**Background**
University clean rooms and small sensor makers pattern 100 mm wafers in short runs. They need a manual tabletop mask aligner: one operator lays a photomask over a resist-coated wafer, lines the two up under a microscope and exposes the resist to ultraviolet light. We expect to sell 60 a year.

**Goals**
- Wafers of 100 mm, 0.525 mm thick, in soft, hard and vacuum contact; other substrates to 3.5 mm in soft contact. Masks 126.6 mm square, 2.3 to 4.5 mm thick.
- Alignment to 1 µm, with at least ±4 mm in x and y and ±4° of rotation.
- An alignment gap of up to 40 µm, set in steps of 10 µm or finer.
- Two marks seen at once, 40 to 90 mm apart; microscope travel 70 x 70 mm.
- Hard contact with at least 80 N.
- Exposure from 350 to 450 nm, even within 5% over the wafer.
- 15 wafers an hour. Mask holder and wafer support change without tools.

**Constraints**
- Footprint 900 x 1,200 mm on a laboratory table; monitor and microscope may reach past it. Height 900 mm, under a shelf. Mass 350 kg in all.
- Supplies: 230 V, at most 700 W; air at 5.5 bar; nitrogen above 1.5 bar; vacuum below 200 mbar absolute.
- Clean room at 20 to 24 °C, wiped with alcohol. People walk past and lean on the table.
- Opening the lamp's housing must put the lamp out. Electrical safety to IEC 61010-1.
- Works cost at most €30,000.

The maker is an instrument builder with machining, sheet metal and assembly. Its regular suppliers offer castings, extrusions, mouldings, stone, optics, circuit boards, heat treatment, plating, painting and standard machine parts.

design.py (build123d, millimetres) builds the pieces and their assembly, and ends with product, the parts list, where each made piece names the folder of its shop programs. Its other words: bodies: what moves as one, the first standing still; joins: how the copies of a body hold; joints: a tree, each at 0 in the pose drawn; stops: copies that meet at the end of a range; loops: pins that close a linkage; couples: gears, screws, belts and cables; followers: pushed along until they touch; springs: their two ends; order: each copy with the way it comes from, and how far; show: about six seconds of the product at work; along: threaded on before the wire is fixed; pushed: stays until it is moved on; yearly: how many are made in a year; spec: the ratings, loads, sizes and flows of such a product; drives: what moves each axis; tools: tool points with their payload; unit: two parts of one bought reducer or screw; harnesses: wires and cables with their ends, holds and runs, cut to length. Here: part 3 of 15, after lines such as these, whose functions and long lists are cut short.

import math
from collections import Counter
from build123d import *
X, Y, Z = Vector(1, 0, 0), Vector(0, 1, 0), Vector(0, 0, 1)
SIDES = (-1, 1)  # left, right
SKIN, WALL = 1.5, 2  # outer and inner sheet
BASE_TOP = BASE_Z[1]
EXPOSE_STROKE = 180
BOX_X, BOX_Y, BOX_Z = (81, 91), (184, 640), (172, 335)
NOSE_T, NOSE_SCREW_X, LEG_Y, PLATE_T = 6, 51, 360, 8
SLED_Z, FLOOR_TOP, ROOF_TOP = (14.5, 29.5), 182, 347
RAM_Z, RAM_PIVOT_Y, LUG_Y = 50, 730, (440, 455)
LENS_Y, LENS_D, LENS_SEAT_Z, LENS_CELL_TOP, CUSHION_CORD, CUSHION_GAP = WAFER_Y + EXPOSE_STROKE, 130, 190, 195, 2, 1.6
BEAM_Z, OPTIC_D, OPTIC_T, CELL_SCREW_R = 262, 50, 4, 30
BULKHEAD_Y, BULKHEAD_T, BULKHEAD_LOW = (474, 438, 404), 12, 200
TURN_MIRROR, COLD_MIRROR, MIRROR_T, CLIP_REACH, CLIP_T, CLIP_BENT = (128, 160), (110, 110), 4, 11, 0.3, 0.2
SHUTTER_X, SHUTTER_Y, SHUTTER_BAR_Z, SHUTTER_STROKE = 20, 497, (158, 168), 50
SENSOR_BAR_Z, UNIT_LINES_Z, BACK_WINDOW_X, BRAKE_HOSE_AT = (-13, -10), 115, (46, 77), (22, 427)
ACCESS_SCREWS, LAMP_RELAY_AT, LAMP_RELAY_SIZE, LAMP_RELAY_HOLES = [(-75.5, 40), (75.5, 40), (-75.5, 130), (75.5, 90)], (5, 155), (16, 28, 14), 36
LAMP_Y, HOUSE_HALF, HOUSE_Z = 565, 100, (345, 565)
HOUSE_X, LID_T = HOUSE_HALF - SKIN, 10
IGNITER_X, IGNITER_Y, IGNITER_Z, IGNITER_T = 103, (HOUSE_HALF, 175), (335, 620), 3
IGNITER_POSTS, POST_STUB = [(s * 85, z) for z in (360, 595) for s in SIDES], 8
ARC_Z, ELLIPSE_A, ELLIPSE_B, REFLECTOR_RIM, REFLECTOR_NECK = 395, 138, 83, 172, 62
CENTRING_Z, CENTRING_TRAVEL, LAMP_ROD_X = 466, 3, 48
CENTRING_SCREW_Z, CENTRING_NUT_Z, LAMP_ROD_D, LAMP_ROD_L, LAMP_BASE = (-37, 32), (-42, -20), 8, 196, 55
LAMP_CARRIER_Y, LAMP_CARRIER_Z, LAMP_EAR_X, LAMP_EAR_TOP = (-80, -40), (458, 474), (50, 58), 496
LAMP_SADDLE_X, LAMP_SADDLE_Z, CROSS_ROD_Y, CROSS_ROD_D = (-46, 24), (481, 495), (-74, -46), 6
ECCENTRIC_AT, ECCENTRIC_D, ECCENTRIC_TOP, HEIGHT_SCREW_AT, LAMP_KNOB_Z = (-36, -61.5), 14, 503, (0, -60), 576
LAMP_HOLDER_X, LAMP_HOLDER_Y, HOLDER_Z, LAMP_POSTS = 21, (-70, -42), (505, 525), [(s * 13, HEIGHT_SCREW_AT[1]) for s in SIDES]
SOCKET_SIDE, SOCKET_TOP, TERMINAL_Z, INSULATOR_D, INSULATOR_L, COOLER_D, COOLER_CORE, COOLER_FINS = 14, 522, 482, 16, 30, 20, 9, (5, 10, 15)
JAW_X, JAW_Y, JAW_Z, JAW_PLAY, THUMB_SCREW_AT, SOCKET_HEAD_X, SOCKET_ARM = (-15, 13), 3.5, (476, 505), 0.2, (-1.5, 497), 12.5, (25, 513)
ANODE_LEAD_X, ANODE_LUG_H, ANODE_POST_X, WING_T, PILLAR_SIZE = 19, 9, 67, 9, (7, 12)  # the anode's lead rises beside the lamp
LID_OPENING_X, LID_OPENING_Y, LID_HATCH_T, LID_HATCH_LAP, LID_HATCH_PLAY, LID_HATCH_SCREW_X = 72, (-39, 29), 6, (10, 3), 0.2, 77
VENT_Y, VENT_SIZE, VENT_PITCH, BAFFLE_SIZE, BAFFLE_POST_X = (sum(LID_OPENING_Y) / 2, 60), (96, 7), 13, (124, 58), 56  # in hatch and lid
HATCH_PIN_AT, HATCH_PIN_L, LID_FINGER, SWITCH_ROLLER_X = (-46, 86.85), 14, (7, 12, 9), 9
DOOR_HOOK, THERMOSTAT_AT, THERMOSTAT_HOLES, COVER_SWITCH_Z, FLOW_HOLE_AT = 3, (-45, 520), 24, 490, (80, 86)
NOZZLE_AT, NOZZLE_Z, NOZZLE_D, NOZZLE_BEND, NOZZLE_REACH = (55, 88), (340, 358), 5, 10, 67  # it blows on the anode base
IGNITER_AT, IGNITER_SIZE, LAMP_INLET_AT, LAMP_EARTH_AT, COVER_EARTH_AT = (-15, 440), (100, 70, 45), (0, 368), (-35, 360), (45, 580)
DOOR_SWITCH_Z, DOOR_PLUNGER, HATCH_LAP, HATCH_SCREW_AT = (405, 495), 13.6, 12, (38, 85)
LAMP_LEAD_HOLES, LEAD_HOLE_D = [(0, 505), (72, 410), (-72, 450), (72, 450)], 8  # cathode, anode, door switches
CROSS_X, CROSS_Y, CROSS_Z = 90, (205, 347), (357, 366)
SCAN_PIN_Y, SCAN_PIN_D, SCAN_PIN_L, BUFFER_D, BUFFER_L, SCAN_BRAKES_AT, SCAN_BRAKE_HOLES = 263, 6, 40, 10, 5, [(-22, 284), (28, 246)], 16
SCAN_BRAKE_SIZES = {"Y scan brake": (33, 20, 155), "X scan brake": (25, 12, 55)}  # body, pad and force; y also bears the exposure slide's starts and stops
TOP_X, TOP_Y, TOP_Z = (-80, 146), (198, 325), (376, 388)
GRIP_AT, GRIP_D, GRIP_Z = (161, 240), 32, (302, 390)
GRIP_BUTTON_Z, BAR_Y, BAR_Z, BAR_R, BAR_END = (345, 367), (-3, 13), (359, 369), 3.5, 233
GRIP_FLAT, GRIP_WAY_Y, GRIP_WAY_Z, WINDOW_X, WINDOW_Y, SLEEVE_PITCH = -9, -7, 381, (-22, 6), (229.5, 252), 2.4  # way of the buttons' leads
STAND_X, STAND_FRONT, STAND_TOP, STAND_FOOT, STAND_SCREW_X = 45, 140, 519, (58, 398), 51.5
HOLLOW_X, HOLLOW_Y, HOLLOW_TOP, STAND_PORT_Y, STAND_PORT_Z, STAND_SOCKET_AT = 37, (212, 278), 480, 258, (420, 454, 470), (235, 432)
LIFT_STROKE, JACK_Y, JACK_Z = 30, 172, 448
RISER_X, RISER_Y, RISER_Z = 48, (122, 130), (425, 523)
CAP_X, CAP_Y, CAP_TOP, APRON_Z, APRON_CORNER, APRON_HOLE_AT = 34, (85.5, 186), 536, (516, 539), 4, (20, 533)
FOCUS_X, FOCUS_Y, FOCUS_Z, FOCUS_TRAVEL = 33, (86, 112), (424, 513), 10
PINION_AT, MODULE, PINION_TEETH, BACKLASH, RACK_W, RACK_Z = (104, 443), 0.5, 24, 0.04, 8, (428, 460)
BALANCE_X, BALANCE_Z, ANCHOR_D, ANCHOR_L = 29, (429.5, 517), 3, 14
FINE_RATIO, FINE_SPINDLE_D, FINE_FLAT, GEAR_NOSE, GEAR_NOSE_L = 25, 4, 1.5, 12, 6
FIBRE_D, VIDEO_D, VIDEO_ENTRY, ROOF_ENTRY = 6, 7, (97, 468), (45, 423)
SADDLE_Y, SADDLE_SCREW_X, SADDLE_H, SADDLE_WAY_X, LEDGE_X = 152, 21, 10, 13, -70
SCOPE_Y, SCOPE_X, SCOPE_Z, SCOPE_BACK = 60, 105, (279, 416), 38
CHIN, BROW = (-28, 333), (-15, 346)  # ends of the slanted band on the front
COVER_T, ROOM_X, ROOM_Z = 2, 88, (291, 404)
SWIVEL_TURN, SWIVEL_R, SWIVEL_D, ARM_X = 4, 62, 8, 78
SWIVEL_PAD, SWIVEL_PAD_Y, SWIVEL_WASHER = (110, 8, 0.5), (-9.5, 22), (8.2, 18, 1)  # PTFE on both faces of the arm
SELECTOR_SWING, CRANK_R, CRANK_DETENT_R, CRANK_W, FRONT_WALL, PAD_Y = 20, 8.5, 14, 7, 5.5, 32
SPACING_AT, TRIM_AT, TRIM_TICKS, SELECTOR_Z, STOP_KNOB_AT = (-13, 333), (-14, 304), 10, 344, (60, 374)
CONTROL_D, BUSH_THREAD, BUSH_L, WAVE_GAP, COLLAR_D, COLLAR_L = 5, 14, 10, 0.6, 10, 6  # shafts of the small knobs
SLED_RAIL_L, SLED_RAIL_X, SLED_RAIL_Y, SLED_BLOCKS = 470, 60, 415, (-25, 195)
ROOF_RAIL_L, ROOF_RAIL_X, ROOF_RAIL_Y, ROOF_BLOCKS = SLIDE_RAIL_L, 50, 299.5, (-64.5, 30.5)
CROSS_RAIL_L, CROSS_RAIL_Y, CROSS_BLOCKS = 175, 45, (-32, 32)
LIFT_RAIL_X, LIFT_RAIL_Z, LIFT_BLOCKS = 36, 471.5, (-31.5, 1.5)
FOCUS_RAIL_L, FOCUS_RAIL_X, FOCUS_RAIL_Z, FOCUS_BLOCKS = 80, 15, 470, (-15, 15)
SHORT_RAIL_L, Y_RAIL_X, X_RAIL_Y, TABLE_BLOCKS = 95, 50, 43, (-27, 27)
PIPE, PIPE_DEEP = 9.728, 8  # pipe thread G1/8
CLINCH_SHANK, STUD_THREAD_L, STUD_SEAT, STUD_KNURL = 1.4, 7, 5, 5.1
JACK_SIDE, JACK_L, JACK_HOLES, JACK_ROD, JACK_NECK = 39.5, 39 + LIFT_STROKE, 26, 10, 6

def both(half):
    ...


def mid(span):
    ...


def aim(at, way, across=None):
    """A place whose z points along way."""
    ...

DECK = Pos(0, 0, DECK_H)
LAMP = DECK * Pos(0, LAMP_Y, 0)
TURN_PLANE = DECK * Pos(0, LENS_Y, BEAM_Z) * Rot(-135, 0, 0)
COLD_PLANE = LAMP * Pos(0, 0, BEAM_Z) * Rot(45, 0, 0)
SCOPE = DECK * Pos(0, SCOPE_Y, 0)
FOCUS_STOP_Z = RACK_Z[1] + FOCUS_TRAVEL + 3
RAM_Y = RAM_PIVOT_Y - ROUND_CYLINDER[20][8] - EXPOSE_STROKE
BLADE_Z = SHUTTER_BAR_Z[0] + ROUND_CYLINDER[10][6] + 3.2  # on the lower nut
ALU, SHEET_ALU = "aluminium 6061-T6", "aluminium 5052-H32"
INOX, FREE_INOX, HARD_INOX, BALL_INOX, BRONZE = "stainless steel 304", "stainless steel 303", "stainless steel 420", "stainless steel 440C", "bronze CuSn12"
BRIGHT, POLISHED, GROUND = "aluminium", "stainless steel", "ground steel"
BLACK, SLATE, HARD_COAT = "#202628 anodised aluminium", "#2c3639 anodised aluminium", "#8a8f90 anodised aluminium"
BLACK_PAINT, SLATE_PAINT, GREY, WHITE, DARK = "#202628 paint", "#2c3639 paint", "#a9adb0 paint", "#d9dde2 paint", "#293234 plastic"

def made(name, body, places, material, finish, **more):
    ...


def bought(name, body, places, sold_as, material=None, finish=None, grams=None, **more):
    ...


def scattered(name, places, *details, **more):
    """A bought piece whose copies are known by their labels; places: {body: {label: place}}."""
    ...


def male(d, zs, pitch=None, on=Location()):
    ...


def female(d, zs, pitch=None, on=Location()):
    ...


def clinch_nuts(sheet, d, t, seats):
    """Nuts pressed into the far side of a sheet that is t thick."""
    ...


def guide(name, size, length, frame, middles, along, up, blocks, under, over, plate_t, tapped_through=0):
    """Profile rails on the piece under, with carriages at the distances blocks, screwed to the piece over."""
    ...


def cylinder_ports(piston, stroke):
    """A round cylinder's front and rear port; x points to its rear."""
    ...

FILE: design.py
guide("Sled", 15, SLED_RAIL_L, DECK, [(s * SLED_RAIL_X, SLED_RAIL_Y, BASE_TOP) for s in SIDES], Y, Z, SLED_BLOCKS, "Base plate", "Sled", 15)
made("Ram clevis", "frame", DECK * Pos(0, RAM_PIVOT_Y, 0), ALU, BRIGHT)
bought("Clevis pin", "frame", DECK * aim((-20, RAM_PIVOT_Y, RAM_Z), X), "ground shaft 8 f7 x 40", "hardened shaft steel", GROUND, 16)
RAM, SHUTTER_RAM = DECK * aim((0, RAM_Y, RAM_Z), -Y), DECK * Pos(SHUTTER_X, SHUTTER_Y, SHUTTER_BAR_Z[0]) * Rot(0, 0, -90)
SLIDE_CYLINDER = "round air cylinder 20 x 180, cushioned, 188 N at 6 bar, with two reed switches 24 V, each on a band clip with clamp screw"
# Air only opens the shutter: without air or current, the cylinder's spring and the blade's weight shut it.
SHUTTER_CYLINDER = "round air cylinder 10 x 50, single acting, spring return, 41 N at 6 bar, with a reed switch 24 V on a band clip with clamp screw"
RAM_PORTS, SHUTTER_PORTS = cylinder_ports(20, EXPOSE_STROKE), cylinder_ports(10, SHUTTER_STROKE)
bought("Slide cylinder", "frame", RAM, SLIDE_CYLINDER, "stainless steel 304 and aluminium", BRIGHT, 195, threads=[t for at in RAM_PORTS for t in female(PIPE, (-5.5, 0), on=at)])
bought("Slide cylinder rod", "exposure unit", RAM, SLIDE_CYLINDER, "stainless steel", "chrome", 117, threads=male(8, (24, 44)))
bought("Slide reed", "frame", [RAM * Pos(0, 0, z - 30) * Rot(0, 0, 150) for z in (0, -EXPOSE_STROKE)], SLIDE_CYLINDER, "PA6", "black plastic", 3)
bought("Ram nut", "exposure unit", DECK * aim((0, LUG_Y[0], RAM_Z), -Y), "ISO4035 M8")
bought("Shutter cylinder", "exposure unit", SHUTTER_RAM, SHUTTER_CYLINDER, "stainless steel 304 and aluminium", BRIGHT, 40,
       threads=male(12, (0, 12), 1.25) + female(5, (-4.5, 0), on=SHUTTER_PORTS[1]))
bought("Shutter cylinder rod", "shutter", SHUTTER_RAM, SHUTTER_CYLINDER, "stainless steel", "chrome", 12, threads=male(4, (16, 28)))
bought("Shutter reed", "exposure unit", SHUTTER_RAM * Pos(0, 0, -SHUTTER_STROKE - 20) * Rot(0, 180, 0), SHUTTER_CYLINDER, "PA6", "black plastic", 2)
made("Shutter blade", "shutter", DECK * Pos(0, SHUTTER_Y, 0), INOX, POLISHED)
bought("Blade nut", "shutter", [DECK * Pos(SHUTTER_X, SHUTTER_Y, z) for z in (BLADE_Z - 3.2, BLADE_Z + SKIN)], "ISO4032 M4")
bought("Front lens", "exposure unit", DECK * Pos(0, LENS_Y, LENS_SEAT_Z), "plano-convex lens 130, focal length 230, fused silica", "quartz glass", "clear", 285)
made("Front lens cell", "exposure unit", DECK * Pos(0, LENS_Y, 0), ALU, BLACK)
bought("Front lens cushion", "exposure unit", DECK * Pos(0, LENS_Y, LENS_CELL_TOP - CUSHION_GAP / 2), "ORING 126x2")
made("Front lens ring", "exposure unit", DECK * Pos(0, LENS_Y, LENS_CELL_TOP), SHEET_ALU, BLACK)
CELLS = [DECK * aim((0, y, BEAM_Z), Y) for y in BULKHEAD_Y]
made("Bulkhead", "exposure unit", [DECK * Pos(0, y, 0) for y in BULKHEAD_Y], ALU, BLACK)
made("Lens ring", "exposure unit", CELLS, SHEET_ALU, BLACK)
bought("Optic cushion", "exposure unit", [at * Pos(0, 0, CUSHION_GAP / 2) for at in CELLS], "ORING 46x2")
bought("Fly eye", "exposure unit", CELLS[0], "pyramid array 50, fused silica", "quartz glass", "clear", 17)
bought("Condenser lens", "exposure unit", CELLS[1], "plano-convex lens 50, focal length 60, fused silica", "quartz glass", "clear", 24)
bought("Lens plate", "exposure unit", CELLS[2], "plate 50 of twelve rod lenses 6 x 17, focal length 12, fused silica, masked between them", "quartz glass", "clear", 26)
made("Light screen", "exposure unit", DECK, SHEET_ALU, BLACK)
made("Optics cover", "exposure unit", DECK, SHEET_ALU, BLACK)
made("Shutter cover", "exposure unit", DECK, SHEET_ALU, BLACK)
# Its coil lies straight on the 24 V and its contact in the lamp's loop, so the main switch puts the lamp out.
LAMP_RELAY = DECK * aim((LAMP_RELAY_AT[0], BOX_Y[1], LAMP_RELAY_AT[1]), Y, Z)
bought("Lamp relay", "exposure unit", LAMP_RELAY, "sealed flange relay, one make contact 250 V 5 A on tabs 4.8, coil 24 V 0.5 W with diode and lead", "PBT", "black plastic", 14)
made("Blade guide", "exposure unit", [DECK * Pos(0, BULKHEAD_Y[0] + BULKHEAD_T, BEAM_Z) * Rot(0, a, 0) for a in (0, 180)], BRONZE, "bronze")
made("Turning mirror plate", "exposure unit", TURN_PLANE, ALU, BLACK)
made("Cold mirror plate", "exposure unit", COLD_PLANE, ALU, BLACK)
bought("Turning mirror", "exposure unit", TURN_PLANE, "dielectric ultraviolet mirror 128 x 160 x 4", "glass", "chrome", 205)
bought("Cold mirror", "exposure unit", COLD_PLANE, "cold-light mirror 110 x 110 x 4", "glass", "chrome", 110)
MIRRORS = [("Turning", TURN_PLANE, TURN_MIRROR), ("Cold", COLD_PLANE, COLD_MIRROR)]
for name, plane, size in MIRRORS:
    bought(f"{name} mirror edging", "exposure unit", plane, f"silicone glazing strip 1.2 x 3.5, {2 * sum(size)} long", "silicone", "white rubber", 2.5)

made("Mirror clip", "exposure unit", [plane * Rot(0, 0, a) * Pos(size[0] / 2 + CLIP_REACH, 0, -CLIP_BENT) for _, plane, size in MIRRORS for a in (0, 180)],
     "stainless spring steel 301", POLISHED, flexible=True)
made("Sensor bar", "exposure unit", TURN_PLANE, SHEET_ALU, BLACK, threads=female(8, SENSOR_BAR_Z, 0.5))
bought("Light sensor", "exposure unit", TURN_PLANE * aim((0, 0, SENSOR_BAR_Z[0]), -Z), "ultraviolet photodiode in an M8 case", "stainless steel", POLISHED, 6, threads=male(8, (-6, 0), 0.5))
made("Heat sink", "exposure unit", LAMP, ALU, BLACK)

# ---- Lamp house
for name in ("Lamp front", "Tie bar"):
    made(name, "exposure unit", LAMP, ALU, SLATE)
BAFFLE_POSTS = [aim((x, y, HOUSE_Z[1]), -Z) for y in VENT_Y for x in both(BAFFLE_POST_X)]
made("Lamp floor", "exposure unit", LAMP, ALU, SLATE, threads=female(NOZZLE_D, (BOX_Z[1], HOUSE_Z[0]), on=Pos(*NOZZLE_AT)))
for name, posts in (("Lid hatch", BAFFLE_POSTS[:2]), ("Lamp lid", BAFFLE_POSTS[2:])):
    made(name, "exposure unit", LAMP, ALU, SLATE, threads=[t for at in posts for t in female(3, (-LID_T, 0), on=at)])
made("Light baffle", "exposure unit", [LAMP * Pos(0, y, 0) for y in VENT_Y], SHEET_ALU, BLACK)
made("Lamp door", "exposure unit", [LAMP * Pos(s * (HOUSE_X + SKIN / 2), 0, 0) for s in SIDES], SHEET_ALU, SLATE)
made("Heat shield", "exposure unit", LAMP, "steel DC01", SLATE_PAINT)
IGNITER, LAMP_EARTH, *POST_FEET = [aim((x, IGNITER_Y[0] + IGNITER_T, z), Y, -X) for x, z in (IGNITER_AT, LAMP_EARTH_AT, *IGNITER_POSTS)]
LAMP_INLET, POST_L = aim((LAMP_INLET_AT[0], IGNITER_Y[1], LAMP_INLET_AT[1]), Y, -X), 70
made("Igniter plate", "exposure unit", LAMP, "steel DC01", "#5d666b paint")
BACK_THREADS, BACK_THREAD_L = [at * Pos(0, 0, -IGNITER_T) for at in (LAMP_EARTH, *POST_FEET[:2])], 6  # the earth stud and the lower posts pass the igniter plate
made("Lamp back", "exposure unit", LAMP, ALU, SLATE, threads=[t for at in BACK_THREADS for t in female(4, (-BACK_THREAD_L, 0), on=at)])
clinch_nuts("Igniter plate", 4, IGNITER_T, [LAMP * at for at in POST_FEET[2:]])
made("Lamp hatch", "exposure unit", DECK, SHEET_ALU, BLACK)
made("Igniter cover", "exposure unit", LAMP, SHEET_ALU, GREY)
bought("Igniter post", "exposure unit", [LAMP * at for at in POST_FEET], "hexagon standoff M4 x 70", "brass", "nickel", 22, threads=male(4, (-POST_STUB, 0)) + female(4, (POST_L - 8, POST_L)))
bought("Igniter", "exposure unit", LAMP * IGNITER, "series igniter for a 350 W mercury lamp, 20 kV, 60 V 6 A", "epoxy", "black plastic", 520)
bought("Lamp inlet", "exposure unit", LAMP * LAMP_INLET, "power inlet connector for the lamp supply, 4 poles and earth, square flange, 400 V 16 A", "PA6 V0", "black plastic", 20)
bought("Reflector", "exposure unit", LAMP, "ellipsoidal reflector 150, electroformed nickel", "nickel", "chrome", 380)
bought("Lamp rod", "exposure unit", [LAMP * aim((s * LAMP_ROD_X, HOUSE_HALF, CENTRING_Z), -Y) for s in SIDES], "ground shaft 8 f7 x 196", "hardened shaft steel", GROUND, 77)
CENTRING = aim((0, -HOUSE_HALF, CENTRING_Z), -Y)
made("Lamp carrier", "lamp carrier", LAMP, ALU, BRIGHT, threads=female(6, CENTRING_NUT_Z, on=CENTRING))
bought("Cross rod", "lamp carrier", [LAMP * aim((-LAMP_EAR_X[1], y, mid(LAMP_SADDLE_Z)), X) for y in CROSS_ROD_Y], "ground shaft 6 f7 x 116", "hardened shaft steel", GROUND, 25)
made("Lamp saddle", "lamp saddle", LAMP, ALU, BRIGHT)
CROSS_AXIS, HEIGHT_AXIS, LAMP_SHAFT_TOP = LAMP * Pos(*ECCENTRIC_AT), LAMP * Pos(*HEIGHT_SCREW_AT), LAMP_KNOB_Z + 10
CROSS_SHAFT_FOOT, HEIGHT_SCREW_FOOT = LAMP_CARRIER_Z[0] - WAVE_GAP - COLLAR_L, LAMP_SADDLE_Z[0] - COLLAR_L - 0.05
LAMP_COLLARS = [at * Pos(0, 0, z) * Rot(0, 0, 90) for at, z in ((CROSS_AXIS, CROSS_SHAFT_FOOT), (HEIGHT_AXIS, HEIGHT_SCREW_FOOT), (HEIGHT_AXIS, LAMP_SADDLE_Z[1]))]
made("Cross shaft", "cross shaft", CROSS_AXIS, INOX, POLISHED, threads=male(CONTROL_D, (LAMP_KNOB_Z - 1, LAMP_SHAFT_TOP)))
made("Lamp eccentric", "cross shaft", CROSS_AXIS * Pos(0, CENTRING_TRAVEL, 0), BRONZE, "bronze")
made("Height screw", "height screw", HEIGHT_AXIS, INOX, POLISHED, threads=male(CONTROL_D, (LAMP_SADDLE_Z[1] + COLLAR_L, LAMP_SHAFT_TOP)))
bought("Lamp knob", ["cross shaft", "height screw"], [at * Pos(0, 0, LAMP_KNOB_Z) for at in (CROSS_AXIS, HEIGHT_AXIS)], "knurled knob 24, brass bush M5, with set screw", "bakelite", "black plastic", 9,
       threads=female(CONTROL_D, (0, 10)) + female(3, (2.5, 6), on=aim((0, 0, 2.5), Y)))
INSULATOR, ANODE_POST = [aim((x, LAMP_HOLDER_Y[1], mid(HOLDER_Z)), Y) for x in (0, ANODE_POST_X)]
TERMINAL, THUMB_SCREW = [aim((JAW_X[0], THUMB_SCREW_AT[0], z), -X) for z in (TERMINAL_Z, THUMB_SCREW_AT[1])]
JAW_T = -JAW_X[0] - SOCKET_SIDE / 2
made("Lamp holder", "lamp holder", LAMP, ALU, BRIGHT,
     threads=female(CONTROL_D, HOLDER_Z, on=Pos(*HEIGHT_SCREW_AT)) + female(5, (-10, 0), on=INSULATOR) + female(5, (-WING_T, 0), on=ANODE_POST))
bought("Lamp insulator", "lamp holder", [LAMP * INSULATOR, LAMP * ANODE_POST], "steatite standoff insulator 16 x 30, M5 stud and M4 bush", "steatite", "white plastic", 19,
       threads=male(5, (-8, 0)) + female(4, (INSULATOR_L - 8, INSULATOR_L)))
bought("Anode terminal", "lamp holder", LAMP * ANODE_POST * Pos(0, 0, INSULATOR_L), "pillar terminal 7 x 12 for two cables, captive screws, stud M4", "brass", "nickel", 5, threads=male(4, (-STUD_THREAD_L, 0)))
made("Centring screw", "centring screw", LAMP * CENTRING, INOX, POLISHED, threads=male(6, (CENTRING_SCREW_Z[0], -16)) + male(6, (21, CENTRING_SCREW_Z[1])))
bought("Centring knob", "centring screw", LAMP * CENTRING * Pos(0, 0, 22), "knurled knob 36, brass bush M6, with set screw", "bakelite", "black plastic", 18,
       threads=female(6, (0, 10)) + female(3, (3, 9), on=aim((0, 0, 2.5), Y)))
CENTRING_COLLARS = [LAMP * CENTRING * Pos(0, 0, z) for z in (0.05, -PLATE_T - COLLAR_L - 0.05)]
made("Centring collar", "centring screw", CENTRING_COLLARS, BRONZE, "bronze")
made("Socket jaw", "lamp holder", LAMP, "brass C360", "nickel", threads=[t for at in (TERMINAL, THUMB_SCREW) for t in female(4, (JAW_PLAY - JAW_T, 0), on=at)])
bought("Socket screw", "lamp holder", LAMP * THUMB_SCREW * Pos(0, 0, 10 - JAW_T), "knurled thumb screw DIN 464 M4 x 10", "brass", "nickel", 9, threads=male(4, (-10, 0)))
made("Lamp socket", "lamp holder", LAMP, "brass C360", "nickel", threads=female(5, (ARC_Z + LAMP_BASE, ARC_Z + LAMP_BASE + 11)))
bought("Anode lug", "lamp holder", LAMP * Pos(0, 0, ARC_Z - LAMP_BASE - 1), "angled nickel cable lug M5, 1.5 mm2", "nickel", "nickel", 2)
bought("Terminal stud", "lamp holder", LAMP * TERMINAL, "terminal stud M4 with nut", "brass", "nickel", 4, threads=male(4, (-STUD_THREAD_L, 0)))
bought("Arc lamp", "lamp holder", LAMP * Pos(0, 0, ARC_Z), "mercury short-arc lamp 350 W 60 V", "quartz glass", "clear", 40,
       threads=[t for s in SIDES for t in male(5, (s * LAMP_BASE, s * (LAMP_BASE + 9)))])
made("Anode cooler", "lamp holder", LAMP * aim((0, 0, ARC_Z - LAMP_BASE - 1), -Z), "brass C360", "nickel", threads=female(5, (0, COOLER_FINS[-1] + 2)))
made("Cooling nozzle", "exposure unit", LAMP * aim((*NOZZLE_AT, 0), Z, -Vector(*NOZZLE_AT)), INOX, POLISHED, threads=male(NOZZLE_D, (NOZZLE_Z[0], HOUSE_Z[0] + 1)))
bought("Ceramic bush", ["exposure unit"] * 5 + ["lamp holder"],
       [LAMP * aim((x, IGNITER_Y[0] + IGNITER_T, z), -Y) for x, z in LAMP_LEAD_HOLES] + [LAMP * Pos(*FLOW_HOLE_AT, BOX_Z[1]), LAMP * Pos(ANODE_LEAD_X, 0, JAW_Z[1] - 1.5)],
       "ceramic tube 8 x 5 x 11", "steatite", "white plastic", 0.9)
DOOR_SWITCHES = [aim((s * (HOUSE_X - DOOR_PLUNGER), HOUSE_HALF - PLATE_T, z), -Y, Z * -s) for s, z in zip(SIDES, DOOR_SWITCH_Z)]
DOOR_SWITCH_HOLES = [(s * 11.1, s * 5.15, 0) for s in SIDES]
COVER_SWITCH, THERMOSTAT = aim((WALL + DOOR_PLUNGER - IGNITER_X, IGNITER_Y[0] + IGNITER_T, COVER_SWITCH_Z), Y, -Z), aim((THERMOSTAT_AT[0], HOUSE_HALF - PLATE_T, THERMOSTAT_AT[1]), -Y)
HATCH_SWITCH = aim((HATCH_PIN_AT[0] - SWITCH_ROLLER_X, HOUSE_HALF - PLATE_T, BOX_Z[1] + HATCH_PIN_L + DOOR_PLUNGER), -Y, -X)
LID_SWITCH = aim((LID_HATCH_PLAY - LID_OPENING_X - DOOR_PLUNGER, VENT_Y[0] + SWITCH_ROLLER_X, HOUSE_Z[1]), -Z, Y)
# The lid itself presses this one, on the front wall; its screws go in between the two upright shafts.
LID_EDGE_SWITCH = aim((mid((ECCENTRIC_AT[0], HEIGHT_SCREW_AT[0])), PLATE_T - HOUSE_HALF, HOUSE_Z[1] - DOOR_PLUNGER), Y, -X)
bought("Door interlock", "exposure unit", [LAMP * at for at in DOOR_SWITCHES + [COVER_SWITCH, HATCH_SWITCH, LID_SWITCH, LID_EDGE_SWITCH]], "interlock switch V3, roller plunger, 250 V 5 A, 125 C", "PBT", "black plastic", 7)
bought("Thermal cut-out", "exposure unit", LAMP * THERMOSTAT, "bimetal thermal cut-out, ceramic case, opens at 100 C, hand reset, 250 V 10 A", "steatite", "white plastic", 6)

# ---- Manipulator, lift and focus
made("Cross plate", "cross plate", DECK, ALU, BLACK)
SCAN_PIN = DECK * Pos(0, SCAN_PIN_Y, mid(CROSS_Z) - SCAN_PIN_L / 2)
bought("Scan stop", "cross plate", SCAN_PIN, "hardened dowel pin ISO 8734, 6 x 40", "hardened steel", GROUND, 8.8)
bought("Scan buffer", "cross plate", [SCAN_PIN * Pos(0, 0, z) for z in (0, SCAN_PIN_L - BUFFER_L)], "polyurethane buffer sleeve 6 x 10 x 5, 90 Shore A", "cast polyurethane", "black plastic", 0.3)
SCAN_BRAKES = [DECK * Pos(*SCAN_BRAKES_AT[0], ROOF_TOP), DECK * aim((*SCAN_BRAKES_AT[1], TOP_Z[0]), -Z, -Y)]  # both press on the cross plate
BRAKE_SCREWS, BRAKE_INLETS = [(x, 0, 0) for x in both(SCAN_BRAKE_HOLES / 2)], {name: aim((0, d / 2, 4.5), Y) for name, (d, _, _) in SCAN_BRAKE_SIZES.items()}
for (name, (_, pad, force)), body, place, grams in zip(SCAN_BRAKE_SIZES.items(), ("exposure unit", "manipulator"), SCAN_BRAKES, (19, 11)):
    bought(name, body, place, f"diaphragm clamping module {pad} with brake lining, {force} N at 6 bar", "aluminium", BLACK, grams,
           threads=[t for at in BRAKE_SCREWS for t in female(3, (0, 5), on=Pos(at))] + female(3, (-5, 0), on=BRAKE_INLETS[name]))
made("Manipulator plate", "manipulator", DECK, ALU, BRIGHT)
bought("Lead sleeve", "manipulator", [DECK * aim((x, GRIP_AT[1] + GRIP_WAY_Y, GRIP_WAY_Z), X) for x in (10, 133)], "split cable sleeve 4 x 6 x 6, two bores of 2", "silicone", "black rubber", 0.1)
STAND_PORTS = [aim((-STAND_X, STAND_PORT_Y, z), -X) for z in STAND_PORT_Z]  # brake, lift up, lift down
INNER_PORTS = [aim((-HOLLOW_X, STAND_PORT_Y, z), X) for z in STAND_PORT_Z]
STAND_SOCKET = aim((-STAND_X, *STAND_SOCKET_AT), -X)
made("Stand", "manipulator", DECK, ALU, BRIGHT, threads=[t for at in STAND_PORTS for t in female(5, (HOLLOW_X - STAND_X, 0), on=at)] + female(16, (HOLLOW_X - STAND_X, 0), 1.5, STAND_SOCKET))
GRIP = DECK * Pos(*GRIP_AT, 0)
GRIP_BUTTONS = [aim((0, 1 - GRIP_D / 2, z), -Y) for z in GRIP_BUTTON_Z]
made("Grip", "manipulator", GRIP, ALU, BRIGHT, threads=[t for at in GRIP_BUTTONS for t in female(5, (-8, 0), 0.5, at)])
made("Grip bar", "manipulator", GRIP, ALU, BRIGHT)
bought("Grip button", "manipulator", [GRIP * at for at in GRIP_BUTTONS], "subminiature push button M5, 24 V", "PA6", "black plastic", 2, threads=male(5, (-6, 0), 0.5))
guide("Scan Y", 9, ROOF_RAIL_L, DECK, [(s * ROOF_RAIL_X, ROOF_RAIL_Y, ROOF_TOP) for s in SIDES], Y, Z, ROOF_BLOCKS, "Optics roof", "Cross plate", 9)
guide("Scan X", 9, CROSS_RAIL_L, DECK, [(0, SCAN_PIN_Y + s * CROSS_RAIL_Y, CROSS_Z[1]) for s in SIDES], X, Z, CROSS_BLOCKS, "Cross plate", "Manipulator plate", 12, 9)
JACK = DECK * Pos(0, JACK_Y, JACK_Z)
JACK_SCREWS = [(a * JACK_HOLES / 2, b * JACK_HOLES / 2, 0) for a in SIDES for b in SIDES]
JACK_PORTS = [aim((0, JACK_SIDE / 2, z), Y, -Z) for z in (6, JACK_L - 6)]
REEDS = [JACK * Pos(s * 9, JACK_SIDE / 2, JACK_L / 2 + s * LIFT_STROKE / 2) for s in SIDES]  # down, up
# Raised, the piston is caught by a sprung bolt, which only the lowering air draws back.
LIFT_CYLINDER = "compact air cylinder 25 x 30 with end lock at the rod end, inside thread M6, with two reed switches 24 V, each with a clamp screw"
bought("Lift cylinder", "manipulator", JACK, LIFT_CYLINDER, "aluminium", BRIGHT, 190,
       threads=[t for at in JACK_SCREWS for t in female(5, (0, 9), on=Pos(at))] + [t for at in JACK_PORTS for t in female(5, (-4.5, 0), on=at)])
bought("Lift cylinder rod", "riser", JACK, LIFT_CYLINDER, "stainless steel", POLISHED, 42, threads=female(6, (JACK_L + JACK_NECK - 12, JACK_L + JACK_NECK)))
bought("Lift reed", "manipulator", REEDS, LIFT_CYLINDER, "PA6", "black plastic", 1)
made("Riser", "riser", DECK, ALU, BLACK)
made("Riser cap", "riser", DECK, ALU, BLACK)
made("Cap apron", "riser", DECK, SHEET_ALU, SLATE_PAINT)
made("Cable saddle", "riser", DECK * Pos(0, SADDLE_Y, CAP_TOP), "acetal (POM)", DARK)
VIDEO_SOCKETS, GEAR_SEAT = [aim((s * FOCUS_X, *VIDEO_ENTRY), X * s) for s in SIDES], aim((FOCUS_X, *PINION_AT), X)
made("Focus block", "focus block", DECK, ALU, BLACK, threads=[t for at in VIDEO_SOCKETS for t in female(8, (-7, 0), 0.5, at)] + female(GEAR_NOSE, (-GEAR_NOSE_L - 2, 0), 1, GEAR_SEAT))
made("Swivel arm", "focus block", SCOPE, ALU, BLACK)
guide("Lift", 9, SHORT_RAIL_L, DECK, [(s * LIFT_RAIL_X, STAND_FRONT, LIFT_RAIL_Z) for s in SIDES], Z, -Y, LIFT_BLOCKS, "Stand", "Riser", 8)
guide("Focus", 9, FOCUS_RAIL_L, DECK, [(s * FOCUS_RAIL_X, FOCUS_Y[1], FOCUS_RAIL_Z) for s in SIDES], Z, Y, FOCUS_BLOCKS, "Focus block", "Riser", 8)
FOCUS_AXIS = DECK * aim((0, *PINION_AT), X)
made("Focus rack", "riser", DECK, "brass C360", "brass")
made("Focus pinion", "focus knob", FOCUS_AXIS, FREE_INOX, POLISHED)
made("Focus bush", "focus block", FOCUS_AXIS * aim((0, 0, -FOCUS_X), -Z), BRONZE, "bronze")
# A turn of the coarse knob lifts the microscope by 38 mm, a turn of the fine knob by 1.5.
# Two springs carry 60 N of its 70; what is left, 0.18 N m at the top of the travel, the brake holds.
BALANCE_Y = mid((FOCUS_Y[1], RISER_Y[0]))
ANCHORS = {"Riser": [aim((x, RISER_Y[0], BALANCE_Z[1] + ANCHOR_D / 2), -Y) for x in both(BALANCE_X)],
           "Focus block": [aim((x, FOCUS_Y[1], BALANCE_Z[0] - ANCHOR_D / 2), Y) for x in both(BALANCE_X)]}
made("Balance spring", "riser", [DECK * Pos(x, BALANCE_Y, BALANCE_Z[0]) for x in both(BALANCE_X)], INOX, POLISHED)
scattered("Spring anchor", {name.lower(): {f"{k} anchor in {name}": DECK * at for k, at in enumerate(places)} for name, places in ANCHORS.items()},
          "grooved pin with neck DIN 1469, 3 x 14", FREE_INOX, POLISHED, 0.7)
FOCUS_DRIVE = f"coaxial coarse and fine focus drive, planetary {FINE_RATIO}:1, with friction brake 0.3 N m"
bought("Focus gear", "focus block", FOCUS_AXIS, FOCUS_DRIVE, "brass", BLACK_PAINT, 45, threads=male(GEAR_NOSE, (FOCUS_X - GEAR_NOSE_L, FOCUS_X), 1))
bought("Focus shaft", "focus knob", FOCUS_AXIS, FOCUS_DRIVE, "stainless steel", GROUND, 25)
bought("Focus spindle", "fine knob", FOCUS_AXIS, FOCUS_DRIVE, "stainless steel", GROUND, 5)
made("Focus knob", "focus knob", FOCUS_AXIS, ALU, SLATE)
made("Fine knob", "fine knob", FOCUS_AXIS, ALU, SLATE)
bought("Focus stop", "focus block", DECK * aim((0, FOCUS_Y[1] - 10, FOCUS_STOP_Z), Y), "ISO2338 6x18")

# ---- Microscope
SWIVELS = [Pos(x, 0, SCOPE_Z[1]) for x in (0, -SWIVEL_R, SWIVEL_R)]
TRIMS = [aim((s * SCOPE_X, *TRIM_AT), X * s, Z) for s in SIDES]
SPACERS = [aim((s * SCOPE_X, *SPACING_AT), X * s) for s in SIDES]
STOP_KNOB = aim((STOP_KNOB_AT[0], BROW[0] - COVER_T, STOP_KNOB_AT[1]), -Y)
SELECTOR = aim((0, BROW[0], SELECTOR_Z), -Y)
made("Microscope body", "microscope", SCOPE, ALU, BLACK, threads=[t for at in SWIVELS for t in female(6, (-12, 0), on=at)] + female(4, (-COVER_T - FRONT_WALL, -COVER_T), on=STOP_KNOB)
     + [t for at in SPACERS for t in female(BUSH_THREAD, (-BUSH_L - 2, 0), 1, at)])
for name in ("Lower cover", "Upper cover", "Back cover"):
    made(name, "microscope", SCOPE, SHEET_ALU, SLATE)
made("Head elbow", "microscope", SCOPE, ALU, SLATE)
made("Swivel screw", "microscope", [SCOPE * at for at in SWIVELS], FREE_INOX, "blackened steel", threads=male(6, (-10, -1.5)))
bought("Swivel pad", "focus block", [SCOPE * Pos(0, y, SCOPE_Z[1] + SWIVEL_PAD[2] / 2) for y in SWIVEL_PAD_Y],
       "PTFE slideway tape 8 x 0.5, etched for bonding, 110 long", "PTFE slideway liner", "black plastic", 1.3)
bought("Swivel washer", "microscope", [SCOPE * at * Pos(0, 0, FOCUS_Z[0] - SCOPE_Z[1]) for at in SWIVELS], "PTFE-lined thrust washer 8 x 18 x 1", "steel", "zinc steel", 1.5)
